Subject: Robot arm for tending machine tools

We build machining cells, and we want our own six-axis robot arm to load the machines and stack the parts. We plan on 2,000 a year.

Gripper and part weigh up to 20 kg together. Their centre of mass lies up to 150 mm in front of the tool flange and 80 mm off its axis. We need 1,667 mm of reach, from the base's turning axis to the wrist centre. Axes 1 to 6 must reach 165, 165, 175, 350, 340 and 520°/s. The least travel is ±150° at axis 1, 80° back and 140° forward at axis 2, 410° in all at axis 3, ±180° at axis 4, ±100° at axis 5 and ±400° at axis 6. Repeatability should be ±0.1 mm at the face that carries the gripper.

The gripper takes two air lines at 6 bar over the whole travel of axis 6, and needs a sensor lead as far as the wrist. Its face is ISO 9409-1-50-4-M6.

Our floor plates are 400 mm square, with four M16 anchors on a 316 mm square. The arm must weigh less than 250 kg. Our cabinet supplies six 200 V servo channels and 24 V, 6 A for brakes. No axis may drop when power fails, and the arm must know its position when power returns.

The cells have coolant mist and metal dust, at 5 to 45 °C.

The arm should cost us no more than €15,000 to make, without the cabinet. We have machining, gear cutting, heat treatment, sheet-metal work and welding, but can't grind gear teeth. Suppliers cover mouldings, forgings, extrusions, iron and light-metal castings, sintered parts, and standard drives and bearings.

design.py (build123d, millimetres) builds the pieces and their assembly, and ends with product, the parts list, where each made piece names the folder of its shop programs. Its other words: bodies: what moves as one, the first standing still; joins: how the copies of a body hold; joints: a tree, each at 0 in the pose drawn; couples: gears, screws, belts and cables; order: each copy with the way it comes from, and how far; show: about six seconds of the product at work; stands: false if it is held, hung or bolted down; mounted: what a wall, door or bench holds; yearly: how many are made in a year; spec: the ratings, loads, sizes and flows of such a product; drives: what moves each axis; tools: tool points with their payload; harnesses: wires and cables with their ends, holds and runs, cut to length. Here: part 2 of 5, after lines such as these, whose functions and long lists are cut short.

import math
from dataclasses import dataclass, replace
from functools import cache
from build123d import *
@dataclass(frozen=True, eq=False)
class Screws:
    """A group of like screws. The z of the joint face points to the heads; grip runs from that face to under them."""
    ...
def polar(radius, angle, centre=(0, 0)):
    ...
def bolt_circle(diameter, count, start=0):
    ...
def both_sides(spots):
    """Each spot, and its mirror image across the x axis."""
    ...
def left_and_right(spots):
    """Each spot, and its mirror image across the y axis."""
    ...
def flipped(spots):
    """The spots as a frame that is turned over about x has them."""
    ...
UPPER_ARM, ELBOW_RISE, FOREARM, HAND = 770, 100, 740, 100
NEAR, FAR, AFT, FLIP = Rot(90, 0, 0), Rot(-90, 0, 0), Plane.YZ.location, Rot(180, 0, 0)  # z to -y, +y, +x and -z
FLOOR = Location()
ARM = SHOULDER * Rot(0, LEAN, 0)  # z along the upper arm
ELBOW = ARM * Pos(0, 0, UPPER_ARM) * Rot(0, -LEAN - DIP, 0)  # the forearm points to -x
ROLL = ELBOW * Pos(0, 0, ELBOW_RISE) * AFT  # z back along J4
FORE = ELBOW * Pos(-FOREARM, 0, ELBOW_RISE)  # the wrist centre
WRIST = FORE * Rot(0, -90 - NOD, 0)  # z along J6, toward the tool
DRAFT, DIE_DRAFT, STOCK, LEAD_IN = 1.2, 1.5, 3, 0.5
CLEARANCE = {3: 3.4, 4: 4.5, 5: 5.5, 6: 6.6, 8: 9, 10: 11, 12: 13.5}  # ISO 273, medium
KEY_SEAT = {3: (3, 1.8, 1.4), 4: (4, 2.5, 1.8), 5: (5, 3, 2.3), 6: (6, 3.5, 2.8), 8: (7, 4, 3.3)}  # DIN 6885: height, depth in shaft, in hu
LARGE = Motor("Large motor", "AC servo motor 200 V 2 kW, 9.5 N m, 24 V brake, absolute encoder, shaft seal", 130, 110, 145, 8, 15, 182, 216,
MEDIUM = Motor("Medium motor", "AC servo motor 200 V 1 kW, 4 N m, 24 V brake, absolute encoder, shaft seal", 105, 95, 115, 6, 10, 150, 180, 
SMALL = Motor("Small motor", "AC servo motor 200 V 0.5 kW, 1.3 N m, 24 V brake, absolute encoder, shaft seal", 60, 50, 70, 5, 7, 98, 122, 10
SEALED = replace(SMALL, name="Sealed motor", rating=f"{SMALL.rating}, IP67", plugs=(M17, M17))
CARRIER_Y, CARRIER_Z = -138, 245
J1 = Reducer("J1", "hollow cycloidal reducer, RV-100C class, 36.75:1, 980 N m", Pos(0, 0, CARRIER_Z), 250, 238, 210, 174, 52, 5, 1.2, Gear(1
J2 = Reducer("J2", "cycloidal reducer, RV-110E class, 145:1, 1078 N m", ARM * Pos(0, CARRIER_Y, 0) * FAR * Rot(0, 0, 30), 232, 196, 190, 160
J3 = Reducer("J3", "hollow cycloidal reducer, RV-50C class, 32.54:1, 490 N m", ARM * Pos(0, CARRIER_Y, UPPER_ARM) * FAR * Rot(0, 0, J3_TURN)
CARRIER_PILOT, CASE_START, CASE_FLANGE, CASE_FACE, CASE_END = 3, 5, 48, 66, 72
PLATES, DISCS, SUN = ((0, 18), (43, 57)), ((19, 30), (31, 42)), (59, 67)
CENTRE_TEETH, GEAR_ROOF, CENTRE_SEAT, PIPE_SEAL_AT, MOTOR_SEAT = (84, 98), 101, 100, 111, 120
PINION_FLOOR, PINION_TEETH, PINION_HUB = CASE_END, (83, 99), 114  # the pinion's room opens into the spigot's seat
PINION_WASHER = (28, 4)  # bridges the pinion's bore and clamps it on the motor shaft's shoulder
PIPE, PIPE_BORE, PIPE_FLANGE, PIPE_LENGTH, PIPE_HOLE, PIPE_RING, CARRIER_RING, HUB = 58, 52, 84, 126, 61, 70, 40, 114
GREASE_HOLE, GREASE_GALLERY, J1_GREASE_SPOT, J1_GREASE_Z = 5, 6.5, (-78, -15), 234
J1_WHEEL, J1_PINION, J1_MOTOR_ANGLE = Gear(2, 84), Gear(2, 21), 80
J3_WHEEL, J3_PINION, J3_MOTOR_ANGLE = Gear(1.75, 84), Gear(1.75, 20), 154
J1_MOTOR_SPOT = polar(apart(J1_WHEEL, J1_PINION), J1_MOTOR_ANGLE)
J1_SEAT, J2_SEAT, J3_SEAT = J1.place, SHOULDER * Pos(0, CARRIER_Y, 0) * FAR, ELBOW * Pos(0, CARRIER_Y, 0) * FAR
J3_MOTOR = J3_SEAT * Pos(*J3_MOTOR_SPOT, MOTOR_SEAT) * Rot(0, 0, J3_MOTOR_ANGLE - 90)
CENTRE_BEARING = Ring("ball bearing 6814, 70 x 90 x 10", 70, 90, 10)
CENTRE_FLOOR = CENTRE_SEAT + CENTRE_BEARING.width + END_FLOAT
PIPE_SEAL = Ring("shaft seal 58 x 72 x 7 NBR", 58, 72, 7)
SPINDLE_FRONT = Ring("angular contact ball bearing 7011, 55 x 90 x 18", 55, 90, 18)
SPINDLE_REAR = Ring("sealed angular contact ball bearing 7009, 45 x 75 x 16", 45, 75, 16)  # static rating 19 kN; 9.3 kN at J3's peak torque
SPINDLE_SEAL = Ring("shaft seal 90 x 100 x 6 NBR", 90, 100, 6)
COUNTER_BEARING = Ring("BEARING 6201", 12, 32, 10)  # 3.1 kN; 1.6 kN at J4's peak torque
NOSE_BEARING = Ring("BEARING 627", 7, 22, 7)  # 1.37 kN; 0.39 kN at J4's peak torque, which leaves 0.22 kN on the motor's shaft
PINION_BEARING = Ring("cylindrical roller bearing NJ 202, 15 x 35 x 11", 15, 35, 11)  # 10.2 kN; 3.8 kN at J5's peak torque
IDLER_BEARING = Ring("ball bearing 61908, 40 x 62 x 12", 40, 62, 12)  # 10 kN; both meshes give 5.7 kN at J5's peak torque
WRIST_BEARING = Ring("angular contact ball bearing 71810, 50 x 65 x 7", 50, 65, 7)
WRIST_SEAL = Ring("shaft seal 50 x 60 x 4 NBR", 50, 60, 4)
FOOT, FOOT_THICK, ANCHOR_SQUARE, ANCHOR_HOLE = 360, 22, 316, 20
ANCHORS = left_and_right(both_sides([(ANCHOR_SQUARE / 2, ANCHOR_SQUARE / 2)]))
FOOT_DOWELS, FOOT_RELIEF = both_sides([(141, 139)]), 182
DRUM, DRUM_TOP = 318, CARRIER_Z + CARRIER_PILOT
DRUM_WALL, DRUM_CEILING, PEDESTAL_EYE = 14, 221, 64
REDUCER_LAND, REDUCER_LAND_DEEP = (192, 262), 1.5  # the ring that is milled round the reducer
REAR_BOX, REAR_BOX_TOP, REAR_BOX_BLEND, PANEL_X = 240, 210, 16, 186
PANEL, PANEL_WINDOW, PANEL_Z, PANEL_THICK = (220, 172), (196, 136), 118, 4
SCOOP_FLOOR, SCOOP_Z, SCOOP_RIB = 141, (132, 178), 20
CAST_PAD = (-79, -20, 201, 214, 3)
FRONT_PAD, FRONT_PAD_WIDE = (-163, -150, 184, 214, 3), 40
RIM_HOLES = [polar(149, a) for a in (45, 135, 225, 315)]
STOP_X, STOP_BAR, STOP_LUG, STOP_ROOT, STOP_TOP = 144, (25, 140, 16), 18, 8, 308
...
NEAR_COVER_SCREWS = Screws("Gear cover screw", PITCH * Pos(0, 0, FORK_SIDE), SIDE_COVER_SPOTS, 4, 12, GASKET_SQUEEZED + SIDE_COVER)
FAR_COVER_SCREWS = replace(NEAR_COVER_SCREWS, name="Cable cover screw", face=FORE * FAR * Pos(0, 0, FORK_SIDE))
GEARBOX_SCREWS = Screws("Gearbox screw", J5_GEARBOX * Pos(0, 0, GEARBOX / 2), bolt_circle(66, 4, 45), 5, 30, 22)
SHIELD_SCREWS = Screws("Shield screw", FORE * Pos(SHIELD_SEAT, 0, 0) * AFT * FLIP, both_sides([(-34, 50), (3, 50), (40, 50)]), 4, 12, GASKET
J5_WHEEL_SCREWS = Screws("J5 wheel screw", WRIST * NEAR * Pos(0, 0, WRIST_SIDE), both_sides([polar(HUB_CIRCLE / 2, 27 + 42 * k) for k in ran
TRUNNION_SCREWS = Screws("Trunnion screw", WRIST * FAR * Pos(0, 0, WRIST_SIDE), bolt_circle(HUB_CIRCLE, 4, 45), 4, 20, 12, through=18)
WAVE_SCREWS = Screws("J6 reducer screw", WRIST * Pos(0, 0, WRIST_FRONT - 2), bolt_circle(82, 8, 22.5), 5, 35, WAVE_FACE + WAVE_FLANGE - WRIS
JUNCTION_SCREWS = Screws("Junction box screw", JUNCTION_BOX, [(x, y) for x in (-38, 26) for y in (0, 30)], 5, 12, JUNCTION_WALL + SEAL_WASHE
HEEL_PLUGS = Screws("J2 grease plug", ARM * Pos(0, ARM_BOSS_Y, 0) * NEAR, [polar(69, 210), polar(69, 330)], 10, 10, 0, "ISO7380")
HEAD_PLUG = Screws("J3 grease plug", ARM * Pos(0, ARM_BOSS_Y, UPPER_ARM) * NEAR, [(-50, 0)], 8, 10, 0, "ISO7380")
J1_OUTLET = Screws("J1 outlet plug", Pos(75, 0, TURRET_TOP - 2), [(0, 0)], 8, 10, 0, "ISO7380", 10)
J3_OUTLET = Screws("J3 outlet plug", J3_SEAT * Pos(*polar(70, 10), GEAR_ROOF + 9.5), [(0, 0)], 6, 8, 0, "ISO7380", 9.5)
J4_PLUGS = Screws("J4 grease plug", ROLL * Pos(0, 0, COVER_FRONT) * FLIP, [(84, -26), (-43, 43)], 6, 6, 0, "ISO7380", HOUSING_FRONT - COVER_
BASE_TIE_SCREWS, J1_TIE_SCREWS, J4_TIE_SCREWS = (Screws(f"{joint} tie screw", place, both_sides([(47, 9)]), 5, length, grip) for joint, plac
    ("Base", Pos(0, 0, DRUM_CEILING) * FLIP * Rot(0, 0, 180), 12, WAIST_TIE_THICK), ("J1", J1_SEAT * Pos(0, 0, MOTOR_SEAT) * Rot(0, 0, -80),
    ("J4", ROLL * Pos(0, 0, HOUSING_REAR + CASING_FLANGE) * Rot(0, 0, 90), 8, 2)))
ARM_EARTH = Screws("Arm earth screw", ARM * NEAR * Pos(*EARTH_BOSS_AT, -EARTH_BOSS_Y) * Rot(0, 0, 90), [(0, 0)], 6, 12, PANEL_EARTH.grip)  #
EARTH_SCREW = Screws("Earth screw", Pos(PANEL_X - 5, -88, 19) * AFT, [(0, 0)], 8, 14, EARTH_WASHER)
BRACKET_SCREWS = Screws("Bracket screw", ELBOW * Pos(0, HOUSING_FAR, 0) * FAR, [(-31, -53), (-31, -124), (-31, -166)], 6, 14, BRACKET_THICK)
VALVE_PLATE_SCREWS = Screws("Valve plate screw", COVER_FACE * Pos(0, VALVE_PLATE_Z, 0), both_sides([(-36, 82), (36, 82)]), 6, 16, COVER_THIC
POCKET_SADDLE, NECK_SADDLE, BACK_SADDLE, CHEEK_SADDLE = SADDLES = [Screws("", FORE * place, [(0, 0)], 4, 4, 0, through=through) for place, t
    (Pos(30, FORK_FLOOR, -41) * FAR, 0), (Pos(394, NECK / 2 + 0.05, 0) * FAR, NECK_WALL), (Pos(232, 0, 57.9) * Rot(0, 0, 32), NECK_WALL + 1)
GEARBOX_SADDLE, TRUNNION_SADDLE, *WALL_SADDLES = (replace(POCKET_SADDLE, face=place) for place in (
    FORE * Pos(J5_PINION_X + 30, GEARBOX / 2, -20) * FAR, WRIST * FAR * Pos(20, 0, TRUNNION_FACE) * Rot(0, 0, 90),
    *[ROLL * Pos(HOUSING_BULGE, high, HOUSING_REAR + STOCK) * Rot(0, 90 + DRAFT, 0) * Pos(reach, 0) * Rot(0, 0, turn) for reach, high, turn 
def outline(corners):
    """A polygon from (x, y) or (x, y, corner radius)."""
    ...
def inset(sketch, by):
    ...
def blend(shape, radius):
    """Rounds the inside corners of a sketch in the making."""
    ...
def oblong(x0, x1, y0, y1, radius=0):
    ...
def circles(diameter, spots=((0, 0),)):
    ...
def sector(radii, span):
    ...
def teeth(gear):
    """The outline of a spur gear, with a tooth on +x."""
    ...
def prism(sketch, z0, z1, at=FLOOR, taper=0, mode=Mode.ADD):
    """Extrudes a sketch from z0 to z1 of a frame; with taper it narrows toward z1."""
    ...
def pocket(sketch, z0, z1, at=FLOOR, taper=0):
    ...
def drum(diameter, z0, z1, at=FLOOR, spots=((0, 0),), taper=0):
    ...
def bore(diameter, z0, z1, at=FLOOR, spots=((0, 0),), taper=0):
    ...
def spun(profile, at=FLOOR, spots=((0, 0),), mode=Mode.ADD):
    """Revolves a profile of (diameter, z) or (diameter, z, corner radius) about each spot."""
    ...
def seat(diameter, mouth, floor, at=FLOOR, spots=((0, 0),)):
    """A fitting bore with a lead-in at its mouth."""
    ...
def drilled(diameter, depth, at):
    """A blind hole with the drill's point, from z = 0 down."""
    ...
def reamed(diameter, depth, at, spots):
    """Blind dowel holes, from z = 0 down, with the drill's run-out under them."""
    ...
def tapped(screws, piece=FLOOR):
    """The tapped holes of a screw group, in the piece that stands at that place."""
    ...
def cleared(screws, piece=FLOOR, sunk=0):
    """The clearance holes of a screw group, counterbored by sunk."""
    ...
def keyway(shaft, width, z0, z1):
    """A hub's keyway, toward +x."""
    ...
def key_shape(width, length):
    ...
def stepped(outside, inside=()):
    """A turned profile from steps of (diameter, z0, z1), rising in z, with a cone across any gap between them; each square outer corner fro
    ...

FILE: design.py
def hobbed(gear, z0, z1):
    """Cuts the tooth gaps into a turned blank."""
    with BuildSketch() as gaps:
        Circle(gear.tip / 2 + 1)
        add(teeth(gear), mode=Mode.SUBTRACT)
    pocket(gaps.sketch, z0, z1)


# ======== Castings: each as poured, then as machined

def drafted(sketch, half, edge):
    """A block from a side view, drawn to both sides of the parting y = 0, with rounded edges."""
    with BuildPart() as block:
        prism(sketch, 0, half, NEAR, DRAFT)
        if edge:
            fillet(block.faces().sort_by(Axis.Y)[0].edges(), edge)
        mirror(about=Plane.XZ)
    return block.part


def merge(casting, body, radius):
    """Adds a body to a casting in the making, and fillets the seam between them."""
    before = casting.part
    add(body)
    sole = casting.part.bounding_box().min.Z
    fillet([e for e in new_edges(before, body, combined=casting.part) if e.center().Z > sole + 0.1], radius)


FOOT_SPREAD = FOOT / 2 * math.tan(math.radians(DRAFT))


def pedestal_foot(keep):
    """The foot (top), or the slab of sand that its sole is cast against (bottom)."""
    with BuildPart() as foot:
        prism(oblong(-FOOT / 2 - FOOT_SPREAD, FOOT / 2 + FOOT_SPREAD, -60, FOOT_THICK + FOOT_SPREAD), 0, FOOT / 2, NEAR, DRAFT)
        fillet(foot.faces().sort_by(Axis.Y)[0].edges().sort_by(SortBy.LENGTH)[:2], 14)
        fillet([e for e in foot.faces().sort_by(Axis.Z)[-1].edges() if e.center().Y < -1], 4)
        mirror(about=Plane.XZ)
        split(bisect_by=Plane.XY.offset(-STOCK - 1), keep=keep)
    return foot.part


@cache
def pedestal_skin():
    with BuildPart() as skin:
        wall = [(DRUM - 2, DRUM_TOP - 1, 7), (DRUM - 16, DRUM_TOP + 7), (0, DRUM_TOP + 7)]
        spun([(0, 24), (DRUM + 4, 24), *wall], Rot(0, 0, 180))
        add(drafted(oblong(60, PANEL_X - 1, 8, REAR_BOX_TOP + 2, 9), REAR_BOX / 2, 8))
        split(bisect_by=Plane.XY.offset(24))
        fillet([e for e in skin.faces().filter_by(GeomType.CONE).sort_by(SortBy.AREA)[-1].edges() if e.center().X > 0 and e.geom_type != GeomType.CIRCLE], REAR_BOX_BLEND)
        extrude(skin.faces().sort_by(Axis.Z)[0], 14)
        spun([(0, 10), (FOOT - 3, 10), (FOOT - 3, 19), (DRUM + 4, 24, 19), *wall], Rot(0, 0, 180))
        add(drafted(oblong(100, STOP_X + 20, 190, DRUM_TOP + 20, 7), STOP_BAR[1] / 2 + 4, 6))  # carries the stop
        add(drafted(oblong(-FOOT, FOOT, 0, DRUM_TOP + 2 + FOOT_SPREAD), FOOT, 0), mode=Mode.INTERSECT)
        add(pedestal_foot(Keep.TOP))
        add(drafted(oblong(*FRONT_PAD), FRONT_PAD_WIDE / 2, 2))
        add(drafted(oblong(150, PANEL_X + STOCK + 2, PANEL_Z - PANEL[1] / 2 - 2, PANEL_Z + PANEL[1] / 2 + 2), PANEL[0] / 2, 0))
        with BuildPart():  # pad for the casting's number
            prism(oblong(*CAST_PAD), DRUM / 2 - 30, DRUM / 2 + 5, NEAR, 2)
            prism(circles(DRUM + 2), 0, DRUM_TOP, mode=Mode.INTERSECT)
        for side in (NEAR, FAR * Rot(0, 0, 180)):  # lifting scoops
            for x0, x1 in ((-95, -SCOOP_RIB / 2), (SCOOP_RIB / 2, 95)):
                with BuildPart(mode=Mode.SUBTRACT) as scoop:
                    prism(oblong(x0 - 2, x1 + 2, SCOOP_Z[0] - 4, SCOOP_Z[1] + 4, 10), DRUM / 2 + 6, SCOOP_FLOOR, side, 10)
                    fillet(scoop.faces().filter_by(Axis.Y).sort_by(SortBy.AREA)[0].edges(), 4)
    return skin.part


@cache
def pedestal_core():
    inside = DRUM - 2 * DRUM_WALL
    with BuildPart() as core:
        spun([(0, -50), (inside - 30, -50), (inside - 30, 22), (inside, 40), (inside, DRUM_CEILING, 12), (PEDESTAL_EYE, DRUM_CEILING), (PEDESTAL_EYE, DRUM_TOP + 50), (0, DRUM_TOP + 50)])
        for side in (NEAR, FAR):
            pocket(oblong(-90, 90, -300, 300), SCOOP_FLOOR - 10, DRUM, side)
        prism(oblong(-PANEL_WINDOW[0] / 2, PANEL_WINDOW[0] / 2, -PANEL_WINDOW[1] / 2, PANEL_WINDOW[1] / 2, 5), -120, 50, PANEL_FACE)
        prism(oblong(60, PANEL_X - 20, -REAR_BOX / 2 + DRUM_WALL, REAR_BOX / 2 - DRUM_WALL, 8), 42, REAR_BOX_TOP - DRUM_WALL)
    return core.part


RIM_THREADS = Screws("", Pos(0, 0, DRUM_TOP), RIM_HOLES, 6, 10, 0)  # for limit switch dogs
J1_NIPPLE = Screws("", Pos(-DRUM / 2 + 3, J1_GREASE_SPOT[1], J1_GREASE_Z) * Rot(0, -90, 0), [(0, 0)], 8, 8, 0)
J1_GALLERY = J1_GREASE_SPOT[0] - J1_NIPPLE.face.position.X


def stop_keel(play=0):
    wide, long, corner = STOP_KEEL
    with BuildSketch() as shape:
        RectangleRounded(wide - play, long - play, corner)
    return shape.sketch


def make_pedestal():
    with BuildPart() as pedestal:
        add(pedestal_skin())
        add(pedestal_core(), mode=Mode.SUBTRACT)
        bore(2 * FOOT, 0, -20)
        pocket(oblong(-FOOT_RELIEF / 2, FOOT_RELIEF / 2, -FOOT, FOOT), 0, 5)
        bore(2 * FOOT, DRUM_TOP, DRUM_TOP + 20)
        bore(2 * FOOT, 0, 20, PANEL_FACE)
        pocket(circles(REDUCER_LAND[1]) - circles(REDUCER_LAND[0]), DRUM_TOP - REDUCER_LAND_DEEP, DRUM_TOP)
        seat(J1.carrier, DRUM_TOP, CARRIER_Z)
        pocket(stop_keel(), -KEEL_DEEP - 0.5, 0, STOP_SCREWS.face)
        cleared(J1_CARRIER_BOLTS, sunk=10)
        bore(ANCHOR_HOLE, 0, 40, spots=ANCHORS + FOOT_DOWELS)
        for screws in (STOP_SCREWS, ZERO_SCREWS, RIM_THREADS, PANEL_SCREWS, BASE_TIE_SCREWS, J1_NIPPLE, EARTH_SCREW):
            tapped(screws)
        for screws in (J1_NIPPLE, EARTH_SCREW):
            bore(16, 0, 10, screws.face)
        drilled(GREASE_GALLERY, J1_GALLERY, J1_NIPPLE.face)
        drilled(GREASE_HOLE, CARRIER_Z - J1_GREASE_Z, Pos(*J1_GREASE_SPOT, CARRIER_Z))
    return pedestal.part


def gear_room(reducer, wheel, at):
    """The core of the room for a centre gear, with its print and with stock in the seats."""
    spigot, room = reducer.spigot - 2 * STOCK, wheel.tip + 10
    with BuildPart() as core:
        spun([(0, CASE_FACE - 30), (spigot - 3, CASE_FACE - 30), (spigot, CASE_FACE - STOCK), (spigot - 1, CASE_END - 2, 2), (room + 2, CASE_END - 2), (room, GEAR_ROOF, 3),
              (PIPE_HOLE - 5, GEAR_ROOF), (PIPE_HOLE - 7, MOTOR_SEAT + 12), (0, MOTOR_SEAT + 12)], at)
    return core.part


def pinion_room(pinion):
    return round(pinion.tip) + 6


def hollow_joint_seats(reducer, piece, motor, pinion, motor_screws):
    """Seats for reducer, centre bearing, pipe seal and motor."""
    at, pad = piece.inverse() * reducer.place, piece.inverse() * motor_screws.face
    seat(reducer.spigot, CASE_FACE, CASE_END + 0.5, at)
    seat(CENTRE_BEARING.housing, GEAR_ROOF, CENTRE_FLOOR, at)
    seat(PIPE_SEAL.outside, CENTRE_FLOOR, PIPE_SEAL_AT + PIPE_SEAL.width, at)
    bore(PIPE_HOLE, PIPE_SEAL_AT, MOTOR_SEAT + 5, at)
    pocket(motor_pad(motor, 2), 0, 5, pad)
    seat(motor.pilot, 0, -4, pad)
    bore(pinion_room(pinion), PINION_FLOOR - MOTOR_SEAT, 0, pad)
    tapped(motor_screws, piece)


def motor_pad(motor, margin):
    half = motor.side / 2 + margin
    return oblong(-half, half, -half, half, 11)


def neck_section(z, chin, far, buttress):
    """Flat on the side of the upper arm, and one curve from there round nape, buttress and chin."""
    near, nape = TURRET_CHEEK, TURRET_NAPE
    hull = [(nape - 16, near), (nape - 8, near), (nape + 1, near + 9), (nape, -36), (-64, -30), (-66, buttress), (-92, buttress), (-102, far), (-134, far), (-172, far),
            (chin + (far - near) / 5, (far + near) / 2 + 12), (chin - 2, near + 14), (chin + 6, near), (chin + 18, near)]
    spans = len(hull) - 3
    curve = Edge.make_bspline([(x, y, z) for x, y in hull], [0] * 3 + list(range(spans + 1)) + [spans] * 3, 3)
    return Wire([curve, Edge.make_line(curve @ 1, curve @ 0)])


def turret_cowl():
    """The neck under J2's ring, and the wall that sweeps back from it round the cable way."""
    with BuildPart() as neck:
        add(Solid.make_loft([neck_section(*row) for row in TURRET_NECK]))
        prism(outline(TURRET_JAW), -TURRET / 2, TURRET / 2, NEAR, mode=Mode.INTERSECT)
    with BuildPart() as cowl:
        with BuildSketch(mode=Mode.PRIVATE) as plan:
            SlotArc(Edge.make_circle(WALL_RADIUS, start_angle=WALL_SPAN[0], end_angle=WALL_SPAN[1]), WALL_THICK)
            add([oblong(-4, WALL_NOTCH[0], WALL_FOOT, WALL_FOOT + WALL_THICK + 2, 10), oblong(*WALL_RIB)])
            blend(plan, 8)
        prism(plan.sketch, WALL_ROOT, WALL_TOP + 1, taper=WALL_DRAFT)
        fillet(cowl.faces().sort_by(Axis.Z)[-1].edges(), 6)
        merge(cowl, neck.part, 8)
    return cowl.part


def turret_skirt():
    """The wall behind the harness' notch, which falls away along the tail."""
    with BuildPart() as skirt:
        prism(outline(SKIRT), WALL_ROOT, WALL_TOP + 4, taper=WALL_DRAFT)
        prism(outline(SKIRT_SIDE), 0, TURRET, AFT, mode=Mode.INTERSECT)
        crown = skirt.faces().filter_by(lambda face: face.normal_at().Z > 0.3)
        fillet([e for e in crown.edges() if sum(e in face.edges() for face in crown) == 1], 5)
    return skirt.part


def turret_ring():
    with BuildPart() as ring:
        spun([(0, CASE_FACE - STOCK), (TURRET_RING, CASE_FACE - STOCK), (TURRET_RING - 2, MOTOR_SEAT - 12, 20), (186, MOTOR_SEAT - 4, 3), (184, MOTOR_SEAT + STOCK), (0, MOTOR_SEAT + STOCK)], J2_SEAT * Rot(0, 0, -63))
    return ring.part


def turret_lug():  # holds the arc plate
    with BuildPart() as lug:
        flank = [(104, 50, 0), (128, 24, 60), (196, 14, 16)]  # radius, angle off its middle, corner
        middle = sum(SHOULDER_ARC_ANGLES) / 2
        prism(outline([(*polar(r, middle + off), corner) for r, off, corner in both_sides(flank)]), STOCK, -SHOULDER_ARC_SCREWS.through, SHOULDER_ARC_SCREWS.face, DRAFT)
        fillet(lug.faces().sort_by(Axis.Y)[-1].edges(), 5)
    return lug.part


def chin_boss():
    with BuildPart() as boss:
        prism(oblong(*CHIN_BOSS), *CHIN_BOSS_X, AFT, 5)
        fillet(boss.faces().sort_by(Axis.X)[0].edges(), 3)
    return boss.part


def turret_plan():
    with BuildSketch() as plan:
        Circle(TURRET / 2)
        add([outline(TURRET_TAIL), Pos(*J1_MOTOR_SPOT) * inset(motor_pad(LARGE, 1), -11)])
        blend(plan, 35)
    return plan.sketch


@cache
def turret_skin():
    low, pads = TURRET_Z - STOCK, CARRIER_Z + MOTOR_SEAT + STOCK
    with BuildPart() as turret:
        prism(turret_plan(), low, TURRET_TOP, taper=DRAFT)
        fillet(turret.faces().sort_by(Axis.Z)[-1].edges(), 5)
        spun(TURRET_FLARE, Rot(0, 0, 180), mode=Mode.SUBTRACT)
        merge(turret, turret_skirt(), 4)
        merge(turret, prism(motor_pad(LARGE, 0.6), WALL_ROOT, pads, Pos(*J1_MOTOR_SPOT), WALL_DRAFT, Mode.PRIVATE), 4)
        merge(turret, turret_cowl(), 7)
        drum(HUB, low, pads, taper=DRAFT)
        merge(turret, turret_ring(), 3.5)
        merge(turret, chin_boss(), 3)
        add(turret_lug())
        spun([(0, CASE_FACE - STOCK), (J2.spigot - 6, CASE_FACE - STOCK), (J2.spigot - 7, CASE_END - 2), (168, CASE_END - 2), (164, 92, 6), (48, 92), (46, MOTOR_SEAT + 5), (0, MOTOR_SEAT + 5)], J2_SEAT, mode=Mode.SUBTRACT)
    return turret.part


WALL_PAD, WALL_PAD_STOCK, LUG_LAND = (23, 165, 384, 440, 8), 12, ((100, 210), (15, 111))
LEDGE_THREAD = Screws("", Pos(0, 0, TURRET_TOP), [(141, -98.5)], 4, 6, 0)  # for a limit switch
FIXTURE_THREADS = [Screws("", Rot(0, 0, angle) * Pos(TURRET / 2, 0, TURRET_Z + 11) * AFT, [(0, 0)], 4, 3, 0) for angle in (262, 285)]  # for the mastering pointer


def make_turret():
    with BuildPart() as turret:
        add(turret_skin())
        add(gear_room(J1, J1_WHEEL, J1_SEAT), mode=Mode.SUBTRACT)
        bore(2 * FOOT, TURRET_Z - 10, TURRET_Z)
        hollow_joint_seats(J1, FLOOR, LARGE, J1_PINION, J1_MOTOR_SCREWS)
        pocket(oblong(*TIE_PAD), 0, 5, J1_TIE_SCREWS.face)
        bore(TURRET_RING + 4, CASE_FACE - 5, CASE_FACE, J2_SEAT)
        pocket(sector(*LUG_LAND), 0, 5, SHOULDER_ARC_SCREWS.face)
        seat(J2.spigot, CASE_FACE, CASE_END + 0.5, J2_SEAT)
        bore(190, MOTOR_SEAT, MOTOR_SEAT + 5, J2_SEAT)
        seat(LARGE.pilot, MOTOR_SEAT, MOTOR_SEAT - 4, J2_SEAT)
        pocket(oblong(*WALL_PAD), 0, WALL_PAD_STOCK, WALL_FACE)
        cleared(J1_CASE_BOLTS, sunk=20)
        seat(DOG, TURRET_Z, TURRET_Z + DOG_SEAT, spots=[(-STOP_X, 0)])
        bore(DOG + 3, J2_DOG_SEAT, J2_DOG_SEAT + 5, J2_DOG_SCREW.face)
        seat(DOG, J2_DOG_SEAT, 0, J2_DOG_SCREW.face)
        bore(2 * J1_OUTLET.d, 0, 3, J1_OUTLET.face)
        for screws in (J1_OUTLET, J1_TIE_SCREWS, J2_MOTOR_SCREWS, J2_CASE_BOLTS, DOG_SCREW, J2_DOG_SCREW, LEDGE_THREAD, *FIXTURE_THREADS, CLAMP_SCREWS, GUARD_SCREW, SHOULDER_ARC_SCREWS):
            tapped(screws)
    return turret.part


def arm_outline():
    with BuildSketch() as shape:
        add(outline(left_and_right([(ARM_HEEL, 0), (ARM_HEEL, 40, 400), (ARM_WAIST, 255, 500), (ARM_WAIST, 606, 90), (ARM_HEAD, 672, 110), (ARM_HEAD, UPPER_ARM)])))
        add(Face(Wire([Edge.make_three_point_arc((-ARM_HEEL, 0), (0, -ARM_HEEL), (ARM_HEEL, 0)), Edge.make_line((ARM_HEEL, 0), (-ARM_HEEL, 0))])))
        with Locations((0, UPPER_ARM)):
            add(Face(Wire([Edge.make_three_point_arc((ARM_HEAD, 0), (0, ARM_HEAD), (-ARM_HEAD, 0)), Edge.make_line((-ARM_HEAD, 0), (ARM_HEAD, 0))])))
    return shape.sketch


@cache
def upper_arm_skin():
    with BuildPart() as skin:
        prism(arm_outline(), -ARM_IN, -ARM_OUT, NEAR, DRAFT)
        chamfer(skin.faces().sort_by(Axis.Y)[0].edges(), ARM_BEVEL)
        fillet([e for e in skin.edges().filter_by(Plane.XZ) if e.center().Y < ARM_IN - 1], 9)
        for dish in ([(88, -88, 87), (88, 24, 200), (71, 143, 42)], [(75, 626, 56), (ARM_HEAD + 4, UPPER_ARM + ARM_HEAD + 20, 10)]):
            pocket(outline(left_and_right(dish)), 2 - ARM_OUT, -ARM_OUT - ARM_DISH, NEAR, 25)
        for z, boss in ((0, HEEL_BOSS), (UPPER_ARM, HEAD_BOSS)):
            drum(boss + 2, -ARM_OUT - ARM_DISH - 1, -ARM_BOSS_Y + 2.5, NEAR, [(0, z)], 15)
        bore(ARM_EYE + 4, -ARM_OUT, -ARM_OUT - 14, NEAR, taper=15)
        bore(ARM_EYE + 2, -ARM_OUT, -ARM_IN, NEAR, [(0, UPPER_ARM)], 2)
        prism(oblong(*HEEL_PAD), -ARM_IN, HEEL_PAD_HIGH - ARM_IN, NEAR, DRAFT)
        prism(sector(ARM_LUG, ARM_LUG_SPAN), -ARM_IN, -ARM_IN - ARM_LUG_HIGH, NEAR, DRAFT)
        drum(ARM_PIP, -ARM_OUT - 1, 2 - ARM_OUT, NEAR, [ARM_PIP_AT], 20)
    return skin.part


@cache
def upper_arm_core():
    half = ARM_WAIST - ARM_WALL - 1
    with BuildPart() as core:
        prism(outline(left_and_right([(half + 21, 116, 20), (half, 255, 300), (half, 612, 60), (half + 16, 662, 14)])), ARM_WALL - ARM_IN, -ARM_OUT - ARM_FACE_WALL, NEAR)
        fillet(core.edges().filter_by(Plane.XZ), 9)
        mouth, slot = CHANNEL_MOUTH / 2, CHANNEL / 2
        for x in (-slot - CHANNEL_WALL, slot):  # the channel's walls close a box on each side, against twist
            pocket(oblong(x, x + CHANNEL_WALL, 256, 534, 2.5), -ARM_IN, -ARM_OUT, NEAR)
        bore(EARTH_BOSS, ARM_WALL - ARM_IN, 2 - EARTH_BOSS_Y, NEAR, [EARTH_BOSS_AT], 5)
        side = [(mouth, CHANNEL_Z[0], 34), (mouth, 232, 8), (slot, 248, 8), (slot, 542, 8), (mouth, 558, 8), (mouth, CHANNEL_Z[1], 34)]
        prism(outline(left_and_right(side)), -ARM_OUT - 25, 10 - ARM_OUT, NEAR)
    return core.part


def arm_recess(reducer):
    """The core of the recess for a reducer, with its print."""
    mouth, floor = ARM_IN - CARRIER_Y, CARRIER_PILOT + STOCK
    with BuildPart() as core:
        spun([(0, floor), (reducer.body + 5, floor, 2), (reducer.body + 7, mouth), (reducer.body + 4, mouth + 30), (0, mouth + 30)], ARM.inverse() * reducer.place)
    return core.part

COVER_SEAT = (-COVER_WIDE / 2 - 1, COVER_WIDE / 2 + 1, COVER_KNEES[0] - 16, COVER_KNEES[1] + 16)


def make_upper_arm():
    with BuildPart() as arm:
        add(upper_arm_skin())
        add([upper_arm_core(), arm_recess(J2), arm_recess(J3)], mode=Mode.SUBTRACT)
        for z, boss, reducer in ((0, HEEL_BOSS, J2), (UPPER_ARM, HEAD_BOSS, J3)):
            at = ARM.inverse() * reducer.place
            bore(reducer.body + 3, CARRIER_PILOT, 20, at)
            seat(reducer.carrier, CARRIER_PILOT, 0, at)
            bore(boss + 2, -ARM_BOSS_Y, 5 - ARM_OUT, NEAR, [(0, z)])
        pocket(oblong(*COVER_SEAT, 10), 0, 5, ARM.inverse() * COVER_FACE)
        cleared(J2_CARRIER_BOLTS, ARM)
        cleared(J3_CARRIER_BOLTS, ARM)
        bore(EARTH_BOSS, 0, 3, ARM.inverse() * ARM_EARTH.face)
        for screws in (COVER_SCREWS, VALVE_PLATE_SCREWS, ARM_EARTH):
            tapped(screws, ARM)
        for plugs in (HEEL_PLUGS, HEAD_PLUG):
            tapped(plugs, ARM)
            bore(GREASE_HOLE, 0, ARM_BOSS_Y - CARRIER_Y, ARM.inverse() * plugs.face, plugs.spots)
    return arm.part


CASING_SEAT = ELBOW.inverse() * J3_SEAT
CASING_ROLL = ELBOW.inverse() * ROLL
CASING_WINDOW = [(-14, -26, 11), (76, -26, 11), (76, 22, 3), (92, 22, 11), (92, 110, 11), (20, 110, 11), (20, 30, 3), (-14, 30, 11)]  # passes J4's motor and cables
GUSSET_Z, GUSSET = 64, ((-54, 86, 9), (102, -14, 5))  # y, reach and half thickness at root and tip; it backs the flange out beyond its last bolt
GUSSET_FOOT = (30, 45)  # half width, and height above J3; it fills the wedge between gusset and hub
SCALLOP, SCALLOP_Y = CASING_DISC + 6, -13  # the housing's room for the casing's disc
SCALLOP_HUB, SCALLOP_STEP = 194, 25  # it is stepped like the casing, which leaves 6 mm of wall round J4's rear bearing


@cache
def elbow_casing_skin():
    face = STOCK - CASING_Y
    with BuildPart() as casing:
        spun([(0, CASE_FACE - STOCK), (CASING_DISC, CASE_FACE - STOCK), (CASING_DISC - 2, 94, 5), (182, 96, 5), (178, 111, 8), (HUB, 112, 3), (HUB - 1, MOTOR_SEAT + STOCK), (0, MOTOR_SEAT + STOCK)], CASING_SEAT)
        prism(motor_pad(MEDIUM, 2.5), CASE_FACE - STOCK - MOTOR_SEAT, STOCK, ELBOW.inverse() * J3_MOTOR, DRAFT)
        prism(outline([(HOUSING_REAR + 2, 60), (96, 50), (92, 116, 20), (30, CASING_TOP, 8), (HOUSING_REAR + 2, CASING_TOP)]), face, -CASING_Y - ELBOW_ARC_SCREWS.through, NEAR, DRAFT)
        prism(oblong(HOUSING_REAR - 6, HOUSING_REAR + CASING_FLANGE + 5, 28, CASING_TOP + 1), face, -HOUSING_FAR - STOCK, NEAR, DRAFT)
        loft([Plane.XZ.offset(-y) * oblong(-32, reach, GUSSET_Z - half, GUSSET_Z + half, 3) for y, reach, half in GUSSET])
        prism(oblong(-GUSSET_FOOT[0], GUSSET_FOOT[0], -GUSSET_Z, -GUSSET_FOOT[1]), GEAR_ROOF, MOTOR_SEAT + STOCK, CASING_SEAT, DRAFT)
    return casing.part


CASING_LAND = [(-90, 15), (SCALLOP_Y - 2, 15, 2), (SCALLOP_Y - 2, -84, 10), (125, -84), (125, 100), (-90, 100)]


def make_elbow_casing():
    with BuildPart() as casing:
        add(elbow_casing_skin())
        add(gear_room(J3, J3_WHEEL, CASING_SEAT), mode=Mode.SUBTRACT)
        bore(2 * FOOT, CASE_FACE - 10, CASE_FACE, CASING_SEAT)
        hollow_joint_seats(J3, ELBOW, MEDIUM, J3_PINION, J3_MOTOR_SCREWS)
        pocket(outline(CASING_LAND), HOUSING_REAR - 10, HOUSING_REAR, CASING_ROLL)
        pocket(outline(CASING_WINDOW), HOUSING_REAR, HOUSING_REAR + CASING_FLANGE + 6, CASING_ROLL)
        bore(2 * FOOT, HOUSING_FAR, HOUSING_FAR + 10, FAR)
        pocket(outline([(CASING_Y, CASING_TOP - CASING_BEVEL), (CASING_Y + 2 * CASING_BEVEL, CASING_TOP + CASING_BEVEL), (CASING_Y, CASING_TOP + CASING_BEVEL)]), -FOOT, FOOT, AFT)
        cleared(HOUSING_BOLTS, ELBOW, sunk=8)
        reamed(HOUSING_DOWEL[0], DOWEL_DEPTH, CASING_ROLL * Pos(0, 0, HOUSING_REAR) * FLIP, flipped(HOUSING_DOWELS))
        pocket(oblong(*TIE_PAD), 0, 8, ELBOW.inverse() * J4_TIE_SCREWS.face)
        bore(2 * J3_OUTLET.d, 0, 3, ELBOW.inverse() * J3_OUTLET.face)
        for screws in (J3_OUTLET, J3_CASE_BOLTS, ELBOW_ARC_SCREWS, J4_TIE_SCREWS, BRACKET_SCREWS):
            tapped(screws, ELBOW)
    return casing.part


def housing_section(corners):
    """A section of the housing, cut back to its flat side."""
    with BuildSketch() as section:
        add(outline(corners))
        split(bisect_by=Plane.YZ.offset(HOUSING_SIDE - 2.5))
    return section.sketch


def housing_room(corners, wall, mouth, floor, bosses, boss):
    """A room with even walls, less a boss from each spot to the wall that lies at its angle."""
    with BuildPart() as room:
        prism(inset(inset(housing_section(corners), wall + 4), -4), mouth, floor, taper=DIE_DRAFT)
        for spot, angle in bosses:
            pocket(key_shape(boss, boss + 30), floor, mouth, Pos(*polar(15, angle, spot)) * Rot(0, 0, angle - 90), DIE_DRAFT)
    return room.part


@cache
def j4_housing_skin():
    rear, front = HOUSING_REAR + STOCK, HOUSING_FRONT - STOCK
    with BuildPart() as deck:
        prism(outline(DECK), rear, front, taper=DRAFT)
        prism(outline(DECK_PLAN), 0, -2 * DECK_TOP, NEAR, mode=Mode.INTERSECT)
    with BuildSketch() as scallop:
        Circle(SCALLOP / 2)
        add(outline([(-60, 60), (-60, 99), (-46, 117), (0, 119), (0, 60)]))
    floor = CASING_ROLL.inverse() * Pos(-SCALLOP / 2, SCALLOP_Y - 2, 0) * Rot(0, 0, DIE_DRAFT) * NEAR * Pos(SCALLOP / 2, 0)
    with BuildPart() as skin:
        body = prism(outline(HOUSING), rear, front, taper=DRAFT)
        side = spun(SIDE_COLLAR, CASING_ROLL.inverse() * FAR, mode=Mode.SUBTRACT)
        fillet([e for e in new_edges(body, side, combined=skin.part) if front + 0.1 < e.center().Z < rear - 0.1], 8)
        add(deck.part)
        prism(oblong(*JUNCTION_PAD), rear, -126, taper=DRAFT)
        spun([(0, HOUSING_BOSS_START), (HOUSING_BOSS[0], HOUSING_BOSS_START), (HOUSING_BOSS[1], front), (0, front)], spots=[HOUSING_BOSS_AT])
        spun([(0, -10), (SIDE_PIP + 1, -10), (SIDE_PIP, 0, 1.5), (0, 0)], ROLL.inverse() * PIP_THREADS.face, PIP_THREADS.spots)
        bore(SCALLOP_HUB, 0, SCALLOP_STEP, floor)
        pocket(scallop.sketch, SCALLOP_STEP, 100, floor)
    return skin.part


@cache
def motor_bay():
    return housing_room(DECK, HOUSING_WALL - 1, HOUSING_REAR + STOCK, BULKHEAD[1] + 2, zip(HOUSING_BOLTS.spots + HOUSING_DOWELS + HOUSING_DOWELS[1:], (135, 90, 0, -90, -90, -90, 135, 180)), 20)


@cache
def j4_housing_casting():
    front_bosses = zip(flipped(FRONT_SCREWS.spots) + COVER_DOWELS, (225, -90, -20, 45, 90, 110, 135, -40, 90))
    with BuildPart() as housing:
        add(j4_housing_skin())
        add(motor_bay(), mode=Mode.SUBTRACT)
        add(housing_room(HOUSING, HOUSING_WALL + 4, HOUSING_FRONT - STOCK, BULKHEAD[0] - 1, front_bosses, 18), mode=Mode.SUBTRACT)
        bore(REAR_SHOULDER - 5, BULKHEAD[1] + 3, BULKHEAD[0] - 2, taper=2)
    return housing.part


def make_j4_housing():
    with BuildPart() as housing:
        add(j4_housing_casting())
        bore(FOOT, HOUSING_REAR, 0)
        bore(FOOT, HOUSING_FRONT - 10, HOUSING_FRONT)
        bore(FOOT, 0, 10, ROLL.inverse() * JUNCTION_BOX)
        seat(SPINDLE_REAR.housing, BULKHEAD[1] + 2, REAR_SEAT)
        bore(REAR_SHOULDER, BULKHEAD[0] - 2, REAR_SEAT)
        bore(WHEEL_ROOM, HOUSING_FRONT, J4_TEETH[1] + 2)
        pocket(J4_MOTOR_LAND, BULKHEAD[1], HOUSING_REAR)
        seat(SMALL.pilot, BULKHEAD[1], BULKHEAD[1] - 4, spots=[J4_MOTOR_SPOT])
        bore(PINION_HOLE, BULKHEAD[0] - 2, BULKHEAD[1], spots=[J4_MOTOR_SPOT])
        seat(COUNTER_BEARING.housing, BULKHEAD[0] - 1, COUNTER_FLOOR, spots=[COUNTER_SPOT])
        bore(COUNTER_RELIEF, BULKHEAD[0], COUNTER_FLOOR + 1.5, spots=[COUNTER_SPOT])
        reamed(COVER_DOWEL[0], DOWEL_DEPTH, Pos(0, 0, HOUSING_FRONT) * FLIP, flipped(COVER_DOWELS))
        reamed(HOUSING_DOWEL[0], DOWEL_DEPTH, Pos(0, 0, HOUSING_REAR), HOUSING_DOWELS)
        for screws in (HOUSING_BOLTS, FRONT_SCREWS, J4_MOTOR_SCREWS, JUNCTION_SCREWS, PIP_THREADS, *WALL_SADDLES):
            tapped(screws, ROLL)
    return housing.part


J4_MOTOR_LAND = Pos(*J4_MOTOR_SPOT) * oblong(-31, 31, -31, 31, 6.5)
COVER_DOWEL, COVER_DOWELS = (6, 16), [(80, -48), (11, 80)]
JUNCTION_PAD = (-14, 52, 93, 106, 3)
PIP_THREADS = Screws("", ROLL * AFT * Pos(0, 0, HOUSING_SIDE - SIDE_PIP_HIGH) * FLIP, flipped(SIDE_PIPS), 5, 3, 0)


def j4_cover_boss(margin=0):
    with BuildSketch() as shape:
        Circle(58 + margin)
        with Locations(COUNTER_SPOT):
            Circle(22 + margin)
        with Locations(J4_MOTOR_SPOT):
            Circle(NOSE_POST / 2 + 1.5 + margin)
        Polygon((0, 0), COUNTER_SPOT, J4_MOTOR_SPOT, align=None)
        blend(shape, 12 - margin)
    return shape.sketch


@cache
def j4_cover_casting():
    with BuildSketch() as rim:
        add([inset(inset(housing_section(HOUSING), 5.5), -3), circles(HOUSING_BOSS[1] - 1, [HOUSING_BOSS_AT])])
        blend(rim, 4)
    with BuildPart() as cover:
        prism(rim.sketch, HOUSING_FRONT + 2, COVER_FRONT - 2, taper=3)
        prism(j4_cover_boss(), HOUSING_FRONT + 2, COVER_BOSS, taper=2)
        drum(NOSE_POST, COVER_BOSS, NOSE_BOSS, spots=[J4_MOTOR_SPOT], taper=2)  # carries the pinion's outer end
        spun([(0, COVER_FRONT - 2), (74, COVER_FRONT - 2), (73, HOUSING_FRONT + 2), (75.5, COVER_BOSS), (0, COVER_BOSS)], mode=Mode.SUBTRACT)
    return cover.part


def make_j4_cover():
    with BuildPart() as cover:
        add(j4_cover_casting())
        bore(FOOT, COVER_FRONT - 5, COVER_FRONT)
        with BuildSketch(mode=Mode.PRIVATE) as joint_face:
            Circle(FOOT / 2)
            add(j4_cover_boss(1), mode=Mode.SUBTRACT)
        pocket(joint_face.sketch, HOUSING_FRONT, HOUSING_FRONT + 5)
        seat(SPINDLE_SEAL.outside, COVER_FRONT, COVER_FRONT + SPINDLE_SEAL.width)
        bore(93, COVER_FRONT, FRONT_SEAT)
        seat(SPINDLE_FRONT.housing, FRONT_SEAT, FRONT_SEAT + SPINDLE_FRONT.width)
        bore(80, FRONT_SEAT, COVER_BOSS)
        seat(COUNTER_BEARING.housing, COVER_BOSS, COUNTER_SEATS[0], spots=[COUNTER_SPOT])
        bore(COUNTER_RELIEF, COUNTER_SEATS[0] - 1.5, COVER_BOSS, spots=[COUNTER_SPOT])
        seat(NOSE_BEARING.housing, NOSE_BOSS, NOSE_SEAT, spots=[J4_MOTOR_SPOT])
        bore(NOSE_RELIEF, NOSE_SEAT - 1.5, NOSE_BOSS, spots=[J4_MOTOR_SPOT])
        for spot, hole in ANVIL_WAYS.items():
            bore(hole, COVER_FRONT, NOSE_BOSS, spots=[spot])
            seat(END_CAP[0], COVER_FRONT, COVER_FRONT + END_CAP[1], spots=[spot])
        bore(COVER_DOWEL[0], COVER_FRONT, HOUSING_FRONT, spots=COVER_DOWELS)
        cleared(FRONT_SCREWS, ROLL)
        tapped(J4_PLUGS, ROLL)
    return cover.part


def facets(x, wide, high, side_flat, top_flat):
    """Eight-sided section of the forearm, ridged at the parting for draft."""
    ridge = high + top_flat * math.tan(math.radians(DRAFT))
    half = [(0, -ridge), (top_flat, -high), (wide, -side_flat), (wide, side_flat), (top_flat, high)]
    return Wire.make_polygon([(x, way * y, way * z) for way in (1, -1) for y, z in half])


def tube(x, diameter):
    """Round section, split where the facets run out."""
    angles = [a + half for half in (0, 180) for a in (-90, -68, -20, 20, 68)] + [270]
    return Wire([Edge.make_three_point_arc(*[(x, *polar(diameter / 2, a)) for a in (a0, (a0 + a1) / 2, a1)]) for a0, a1 in zip(angles, angles[1:])])


def cheek_pocket():
    with BuildSketch() as shape:
        Circle(55)
        add(outline(both_sides([(0, 48), (160, 48, 20), (215, 20, 9)])))
        fillet([v for v in shape.vertices() if 20 < v.X < 45], 10)
    return shape.sketch


@cache
def forearm_skin():
    side = FORK_SIDE + 2
    high = FORK_HIGH + side * math.tan(math.radians(DRAFT))
    with BuildPart() as skin:
        add(drafted(outline(both_sides([(FORK_NOSE - 1.5, high, 44), (BOX_END + 20, high)])), side, 0))
        split(bisect_by=Plane.YZ.offset(BOX_END), keep=Keep.BOTTOM)
        add(Solid.make_loft([facets(BOX_END, side, FORK_HIGH, FORK_HIGH - 2, side), facets(FACET_END - 4, side - 1, FORK_HIGH - 3, FACET_HIGH, 44), tube(NECK_START, NECK)], ruled=True))
        add(Solid.extrude(Face(tube(NECK_START, NECK)), (NECK_END + 2 * STOCK - NECK_START, 0, 0)))
        for way in (-1, 1):
            split(bisect_by=Plane((NECK_END + STOCK, 0, 0), z_dir=(*polar(1, way * DRAFT), 0)), keep=Keep.BOTTOM)
        prism(Pos(NECK_PAD_X, 0) * oblong(-NECK_PAD[0] / 2, NECK_PAD[0] / 2, -NECK_PAD[1] / 2, NECK_PAD[1] / 2, 4), 36, NECK_PAD_Y + 2, NEAR, DRAFT)
        pocket(cheek_pocket(), side + 1, FORK_FLOOR, FAR, 2)
        pocket(inset(cheek_pocket(), 1.5), side + 1, FORK_FLOOR + 2, NEAR, 2)
    return skin.part


GEARBOX_PAD = (J5_PINION_X - 32, J5_PINION_X + 45, -37, 37)


@cache
def forearm_core():
    inside = FORK_HIGH - NECK_WALL
    with BuildPart() as core:
        add(Solid.make_loft([facets(BOX_END, 52, inside, inside - 8, 44), facets(FACET_END, 52, inside - 3, 34, 38), tube(NECK_START, NECK - 2 * NECK_WALL)], ruled=True))
        add(Solid.extrude(Face(tube(NECK_START, NECK - 2 * NECK_WALL)), (NECK_END - 30 - NECK_START, 0, 0)))
        drum(46, NECK_END - 31, NECK_END + 60, AFT)
        prism(oblong(STOCK - GEARBOX / 2, FORK_GAP, -inside + 1, inside - 1, 6), FORK_ROOT + 16, BOX_END + 1, AFT)
        prism(oblong(*HATCH), FORK_ROOT - 10, FORK_ROOT + 17, AFT)
        prism(oblong(FORK_NOSE - 50, FORK_ROOT, -FORK_GAP, FORK_GAP, 0.4), -FORK_HIGH - 30, FORK_HIGH + 30)
        bore(IDLER_BOSS[0], FORK_GAP, IDLER_BOSS[1], NEAR, [IDLER_PIN_SPOT], 10)
        prism(outline(both_sides([(GEARBOX_PAD[0] - 0.5, 39, 10), (174, 39, 10), (212, 18, 8)])), 34, FORK_FLOOR, FAR)  # window to the cable side
    return core.part


SHIELD_LAND = (0.5 - FORK_GAP, FORK_GAP - 0.5, -FORK_HIGH - 5, FORK_HIGH + 5)
NECK_PAD_THREADS = Screws("", FORE * Pos(NECK_PAD_X, -NECK_PAD_Y, 0) * NEAR, [(0, k * NECK_PAD_PITCH) for k in (-1, 0, 1)], 5, 2, 0)


def make_forearm():
    with BuildPart() as forearm:
        add(forearm_skin())
        add(forearm_core(), mode=Mode.SUBTRACT)
        bore(FOOT, NECK_END, NECK_END + 10, AFT)
        seat(52, NECK_END, NECK_END - 4, AFT)
        for at in (NEAR, FAR):
            bore(2 * FOOT, FORK_SIDE, FORK_SIDE + 10, at)
            seat(WRIST_BEARING.housing, FORK_FLOOR, WRIST_SEAT, at)
            bore(WRIST_SEAL.outside, FORK_GAP - 1, WRIST_SEAT, at)
        pocket(cheek_pocket(), FORK_SIDE, FORK_FLOOR, NEAR)
        pocket(oblong(*SHIELD_LAND), FORK_ROOT - 1, SHIELD_SEAT, AFT)
        seat(IDLER_SPIGOT, FORK_FLOOR, IDLER_FLOOR, NEAR, [IDLER_PIN_SPOT])
        seat(PINION_BEARING.housing, FORK_FLOOR, J5_PINION_SEAT, NEAR, [(J5_PINION_X, 0)])
        bore(GEARBOX_PILOT, 20, FORK_FLOOR, NEAR, [(J5_PINION_X, 0)])
        pocket(oblong(*GEARBOX_PAD, 11), -GEARBOX / 2, FORK_SIDE, FAR)
        bore(80, 0, 5, FORE.inverse() * NECK_PAD_THREADS.face)
        cleared(GEARBOX_SCREWS, FORE, sunk=9)
        for screws in (SPINDLE_BOLTS, NEAR_COVER_SCREWS, FAR_COVER_SCREWS, SHIELD_SCREWS, IDLER_SCREW, NECK_PAD_THREADS, *SADDLES):
            tapped(screws, FORE)
    return forearm.part


@cache
def wrist_body_skin():
    with BuildPart() as skin:
        spun([(0, WRIST_TAIL - 2), (80, WRIST_TAIL - 2, 12), (84, -36, 100), (WRIST_BODY, 22, 40), (WRIST_BODY, WRIST_FRONT + 4), (0, WRIST_FRONT + 4)])
        add(drafted(oblong(-WRIST_BODY, WRIST_BODY, WRIST_TAIL - 1, WRIST_FRONT + STOCK), WRIST_BODY, 0), mode=Mode.INTERSECT)
        for at in (NEAR, FAR):
            drum(62, 10, WRIST_SIDE + 2.5, at, taper=3)
            bore(TRUNNION_PILOT - 4, WRIST_SIDE + 2.5, 26, at, taper=3)
    return skin.part


@cache
def wrist_body_core():
    with BuildPart() as core:
        spun([(0, WRIST_TAIL + 6), (WRIST_ROOM - 2, WRIST_TAIL + 6, 6), (WRIST_ROOM, 30), (0, 30)])
        prism(oblong(-32, 32, -32, 32, 7), WRIST_FRONT - 15, WRIST_FRONT + 90)
        prism(oblong(-12.5, 12.5, 0, 36, 3), -14, WRIST_FRONT + 90)
    return core.part


def make_wrist_body():
    with BuildPart() as body:
        add(wrist_body_skin())
        add(wrist_body_core(), mode=Mode.SUBTRACT)
        bore(FOOT, WRIST_FRONT, WRIST_FRONT + 10)
        seat(WRIST_PILOT, WRIST_FRONT, WRIST_FRONT - 2)
        for at in (NEAR, FAR):
            bore(80, WRIST_SIDE, WRIST_SIDE + 10, at)
            seat(TRUNNION_PILOT, WRIST_SIDE, 28, at)
        reamed(WHEEL_DOWEL[0], WHEEL_DOWEL[1] / 2, NEAR * Pos(0, 0, WRIST_SIDE), WHEEL_DOWELS)
        for screws in (WAVE_SCREWS, J5_WHEEL_SCREWS, TRUNNION_SCREWS):
            tapped(screws, WRIST)
    return body.part


# ======== Turned pieces and gears
SLIP, PRESS, SHRINK, CAP_PRESS = 0.02, 0.015, 0.03, 0.1  # off a shaft's diameter; on it under a keyed hub; under one that is put on hot; on a cap's spigot
NECK_FILLET = 1.5

PIPE_PROFILE = stepped([(PIPE_FLANGE - 0.05, 0, 3), (PIPE, 3, PIPE_LENGTH)], [(PIPE_BORE, 0, PIPE_LENGTH)])


def make_cable_pipe():
    with BuildPart() as pipe:
        spun(PIPE_PROFILE)
    return pipe.part


def centre_gear_profile(wheel):
    return stepped([(wheel.tip, *CENTRE_TEETH), (80, CENTRE_TEETH[1], CENTRE_SEAT)], [(CENTRE_BEARING.bore, CENTRE_TEETH[0], CENTRE_SEAT)])


def keyed_gear(profile, gear, face, shaft, key):
    with BuildPart() as wheel:
        spun(profile)
        keyway(shaft, key, min(z for _, z in profile), max(z for _, z in profile))
        hobbed(gear, *face)
    return wheel.part


CENTRE_KEY = 6


def make_j1_centre_gear():
    return keyed_gear(centre_gear_profile(J1_WHEEL), J1_WHEEL, CENTRE_TEETH, CENTRE_BEARING.bore, CENTRE_KEY)


def make_j3_centre_gear():
    return keyed_gear(centre_gear_profile(J3_WHEEL), J3_WHEEL, CENTRE_TEETH, CENTRE_BEARING.bore, CENTRE_KEY)


def pinion_profile(pinion, motor):
    return stepped([(pinion.tip, *PINION_TEETH), (motor.shaft + 14, PINION_TEETH[1], PINION_HUB)], [(motor.shaft, PINION_TEETH[0], PINION_HUB)])


def make_j1_pinion():
    return keyed_gear(pinion_profile(J1_PINION, LARGE), J1_PINION, PINION_TEETH, LARGE.shaft, LARGE.key)


def make_j3_pinion():
    return keyed_gear(pinion_profile(J3_PINION, MEDIUM), J3_PINION, PINION_TEETH, MEDIUM.shaft, MEDIUM.key)


PINION_WASHER_PROFILE = stepped([(PINION_WASHER[0], 0, PINION_WASHER[1])], [(CLEARANCE[J1_PINION_SCREW.d], 0, PINION_WASHER[1])])


def make_pinion_washer():
    with BuildPart() as washer:
        spun(PINION_WASHER_PROFILE)
    return washer.part


def shaft_gear(profile, gear, face, keyseat, neck=None):
    """A pinion cut on its shaft; keyseat is (floor's radius, z, width, length), and neck (diameter, z0, z1)."""
    floor, z, width, length = keyseat
    with BuildPart() as shaft:
        spun(profile)
        if neck:
            d, z0, z1 = neck
            spun([(d, z0), (gear.tip + 1, z0), (gear.tip + 1, z1), (d, z1, NECK_FILLET)], mode=Mode.SUBTRACT)
        pocket(key_shape(width, length), 0, 20, Pos(floor, 0, z) * AFT)
        hobbed(gear, *face)
    return shaft.part


J2_SUN_FACE, J2_DRIVE_SLOT = (SUN[0] - 1, SUN[1] + 0.5), (9, 104, LARGE.key, 38)

J2_NECK, J2_HUB_CONE = (16, J2_SUN_FACE[1], 80), 9  # the hob runs out over the neck and the cone
J2_INPUT_PROFILE = stepped([(J2.sun.tip, J2_SUN_FACE[0], J2_NECK[2]), (38, J2_NECK[2] + J2_HUB_CONE, PINION_HUB)], [(CLEARANCE[6], J2_SUN_FACE[0], 83.5), (LARGE.shaft, 83.5, PINION_HUB)])


def make_j2_input_gear():
    return shaft_gear(J2_INPUT_PROFILE, J2.sun, J2_SUN_FACE, J2_DRIVE_SLOT, J2_NECK)


# The solid pinion runs between its own bearing in the cover and the motor's shaft, which plugs into its hub
J4_PINION_FACE, J4_DRIVE_SLOT = (NOSE_BOSS, COUNTER_TEETH[1] + 0.5), (4, BULKHEAD[1] - 10, SEALED.key, 19)
J4_SOCKET = (BULKHEAD[1] - SEALED.reach - 0.3, BULKHEAD[1] - 6.3)
J4_NECK, J4_HUB_CONE = (7, J4_PINION_FACE[1], J4_SOCKET[0] - 3.2), 2  # the hob runs out over the neck and the cone
J4_PINION_PROFILE = stepped([(NOSE_BEARING.journal, NOSE_SEAT, NOSE_BOSS), (J4_PINION.tip, NOSE_BOSS, J4_NECK[2]), (17, J4_NECK[2] + J4_HUB_CONE, J4_SOCKET[1])], [(0, NOSE_SEAT, J4_SOCKET[0]), (SEALED.shaft, *J4_SOCKET)])


def make_j4_pinion():
    return shaft_gear(J4_PINION_PROFILE, J4_PINION, J4_PINION_FACE, J4_DRIVE_SLOT, J4_NECK)


COUNTER_SHAFT, COUNTER_KEY, COUNTER_FACE = 14, 5, (J4_TEETH[0] - 1, J4_TEETH[1] + 1)
COUNTER_KEYSEAT = (COUNTER_SHAFT / 2 - KEY_SEAT[COUNTER_KEY][1], -122.5, COUNTER_KEY, 12)
COUNTER_PROFILE = stepped([(COUNTER_BEARING.journal, COUNTER_SEATS[0], COUNTER_SEATS[0] + COUNTER_BEARING.width), (COUNTER_SHAFT, COUNTER_SEATS[0] + COUNTER_BEARING.width, COUNTER_FACE[0]),
                           (J4_COUNTER_PINION.tip, *COUNTER_FACE), (COUNTER_SHAFT + PRESS, COUNTER_FACE[1], COUNTER_SEATS[1]),
                           (COUNTER_BEARING.journal, COUNTER_SEATS[1], COUNTER_SEATS[1] + COUNTER_BEARING.width)])
COUNTER_WHEEL_PROFILE = stepped([(26, COUNTER_FACE[1], COUNTER_TEETH[0]), (J4_COUNTER_WHEEL.tip, *COUNTER_TEETH)], [(COUNTER_SHAFT, COUNTER_FACE[1], COUNTER_TEETH[1])])


def make_j4_countershaft():
    return shaft_gear(COUNTER_PROFILE, J4_COUNTER_PINION, COUNTER_FACE, COUNTER_KEYSEAT)


def make_j4_counter_wheel():
    return keyed_gear(COUNTER_WHEEL_PROFILE, J4_COUNTER_WHEEL, COUNTER_TEETH, COUNTER_SHAFT, COUNTER_KEY)


SPINDLE_KEY, J4_HUB = 8, FRONT_SEAT + SPINDLE_FRONT.width
SPINDLE_KEYSEAT = (SPINDLE_GEAR_SEAT / 2 - KEY_SEAT[SPINDLE_KEY][1], -143.5, SPINDLE_KEY, 22)
SPINDLE_THREAD = (REAR_SEAT + SPINDLE_REAR.width, SPINDLE_END)  # M45 x 1.5; its nut clamps both inner rings, the wheel, the spacer and the shim
SPINDLE_PROFILE = stepped([(52 - SLIP, SPINDLE_FACE - 3, SPINDLE_FACE), (SPINDLE_SEAL.bore, SPINDLE_FACE, SPINDLE_FACE + SPINDLE_FLANGE), (63, SPINDLE_FACE + SPINDLE_FLANGE, FRONT_SEAT),
                           (SPINDLE_FRONT.bore, FRONT_SEAT, J4_HUB - 0.5), (SPINDLE_GEAR_SEAT + SHRINK, J4_HUB - 0.5, J4_TEETH[1] - 0.5), (SPINDLE_REAR.bore, J4_TEETH[1] - 0.5, SPINDLE_END)],
                          [(SPINDLE_BORE, SPINDLE_FACE - 3, SPINDLE_END)])
J4_WHEEL_PROFILE = stepped([(64, J4_HUB, J4_TEETH[0]), (J4_WHEEL.tip, *J4_TEETH)], [(SPINDLE_GEAR_SEAT, J4_HUB, J4_TEETH[1])])  # the shrink fit holds 390 N m, without the key
SPACER_END = REAR_SEAT - SPINDLE_PRELOAD - SPINDLE_SHIM
SPACER_PROFILE = stepped([(52, J4_TEETH[1], SPACER_END)], [(SPINDLE_REAR.bore + 0.2, J4_TEETH[1], SPACER_END)])
CAP_START, CAP_SHOULDER = SPINDLE_THREAD[0], BULKHEAD[1] + 3
CAP_PROFILE = stepped([(SPINDLE_REAR.housing + CAP_PRESS, CAP_START, CAP_SHOULDER), (SPINDLE_REAR.outside + 3, CAP_SHOULDER, CAP_END)], [(69, CAP_START, CAP_END - CAP_WALL), (GROMMET_HOLE, CAP_END - CAP_WALL, CAP_END)])


def make_j4_spindle():
    floor, z, width, length = SPINDLE_KEYSEAT
    with BuildPart() as spindle:
        spun(SPINDLE_PROFILE)
        pocket(key_shape(width, length), 0, 10, Pos(floor, 0, z) * AFT)
        cleared(SPINDLE_BOLTS, ROLL, sunk=SPINDLE_FLANGE - SPINDLE_BOLTS.grip)
    return spindle.part


def make_j4_wheel():
    return keyed_gear(J4_WHEEL_PROFILE, J4_WHEEL, J4_TEETH, SPINDLE_GEAR_SEAT, SPINDLE_KEY)


def make_spindle_spacer():
    with BuildPart() as spacer:
        spun(SPACER_PROFILE)
    return spacer.part


def make_spindle_cap():
    with BuildPart() as cap:
        spun(CAP_PROFILE)
    return cap.part


J5_SHAFT, J5_KEY, J5_PINION_FACE = 14, 5, (J5_TEETH[0] - 0.3, J5_TEETH[1] + 0.3)
J5_KEYSEAT = (J5_SHAFT / 2 - KEY_SEAT[J5_KEY][1], 12, J5_KEY, 40)
J5_PINION_PROFILE = stepped([(J5_SHAFT - SLIP, -22, J5_PINION_SEAT - 1), (PINION_BEARING.journal, J5_PINION_SEAT - 1, J5_PINION_SEAT + PINION_BEARING.width),
                             (18, J5_PINION_SEAT + PINION_BEARING.width, J5_PINION_FACE[0]), (J5_PINION.tip, *J5_PINION_FACE)])


def make_j5_pinion():
    with BuildPart() as pinion:
        add(shaft_gear(J5_PINION_PROFILE, J5_PINION, J5_PINION_FACE, J5_KEYSEAT))
        tapped(J5_PINION_SCREW, J5_GEARBOX)
    return pinion.part


IDLER_LIP, PIN_SHOULDER, PIN_TOP = IDLER_SEAT + IDLER_BEARING.width, FORK_FLOOR + 0.3, FORK_SIDE + 0.4
IDLER_PROFILE = stepped([(J5_IDLER.tip, *J5_TEETH)], [(IDLER_BEARING.housing, IDLER_SEAT, IDLER_LIP), (57, IDLER_LIP, J5_TEETH[1])])
IDLER_SLEEVE_PROFILE = stepped([(IDLER_BEARING.journal, PIN_SHOULDER, IDLER_LIP), (IDLER_HEAD, IDLER_LIP, PIN_TOP)])
PIN_NECK, SLEEVE_BORE_SPOT = PIN_TOP - PIN_HEAD_HIGH, [(-SLEEVE_THROW, 0)]
IDLER_PIN_PROFILE = stepped([(IDLER_PIN - SLIP, IDLER_FLOOR + 0.5, PIN_NECK), (PIN_HEAD, PIN_NECK, PIN_TOP)])
SPANNER_HOLE, SLEEVE_SPANNER, PIN_SPANNER = (3, 4), bolt_circle(34, 2, 90), bolt_circle(17, 2)


def idler_spigot():
    return circles(IDLER_SPIGOT - SLIP, [(0, -PIN_THROW)])


def make_j5_idler():
    with BuildPart() as idler:
        spun(IDLER_PROFILE)
        hobbed(J5_IDLER, *J5_TEETH)
    return idler.part


def make_idler_sleeve():
    with BuildPart() as bush:
        spun(IDLER_SLEEVE_PROFILE)
        bore(PIN_HEAD + 0.5, PIN_NECK, PIN_TOP, spots=SLEEVE_BORE_SPOT)
        seat(IDLER_PIN, PIN_NECK, PIN_SHOULDER, spots=SLEEVE_BORE_SPOT)
        for spot in SLEEVE_SPANNER:
            drilled(*SPANNER_HOLE, Pos(*spot, PIN_TOP))
    return bush.part
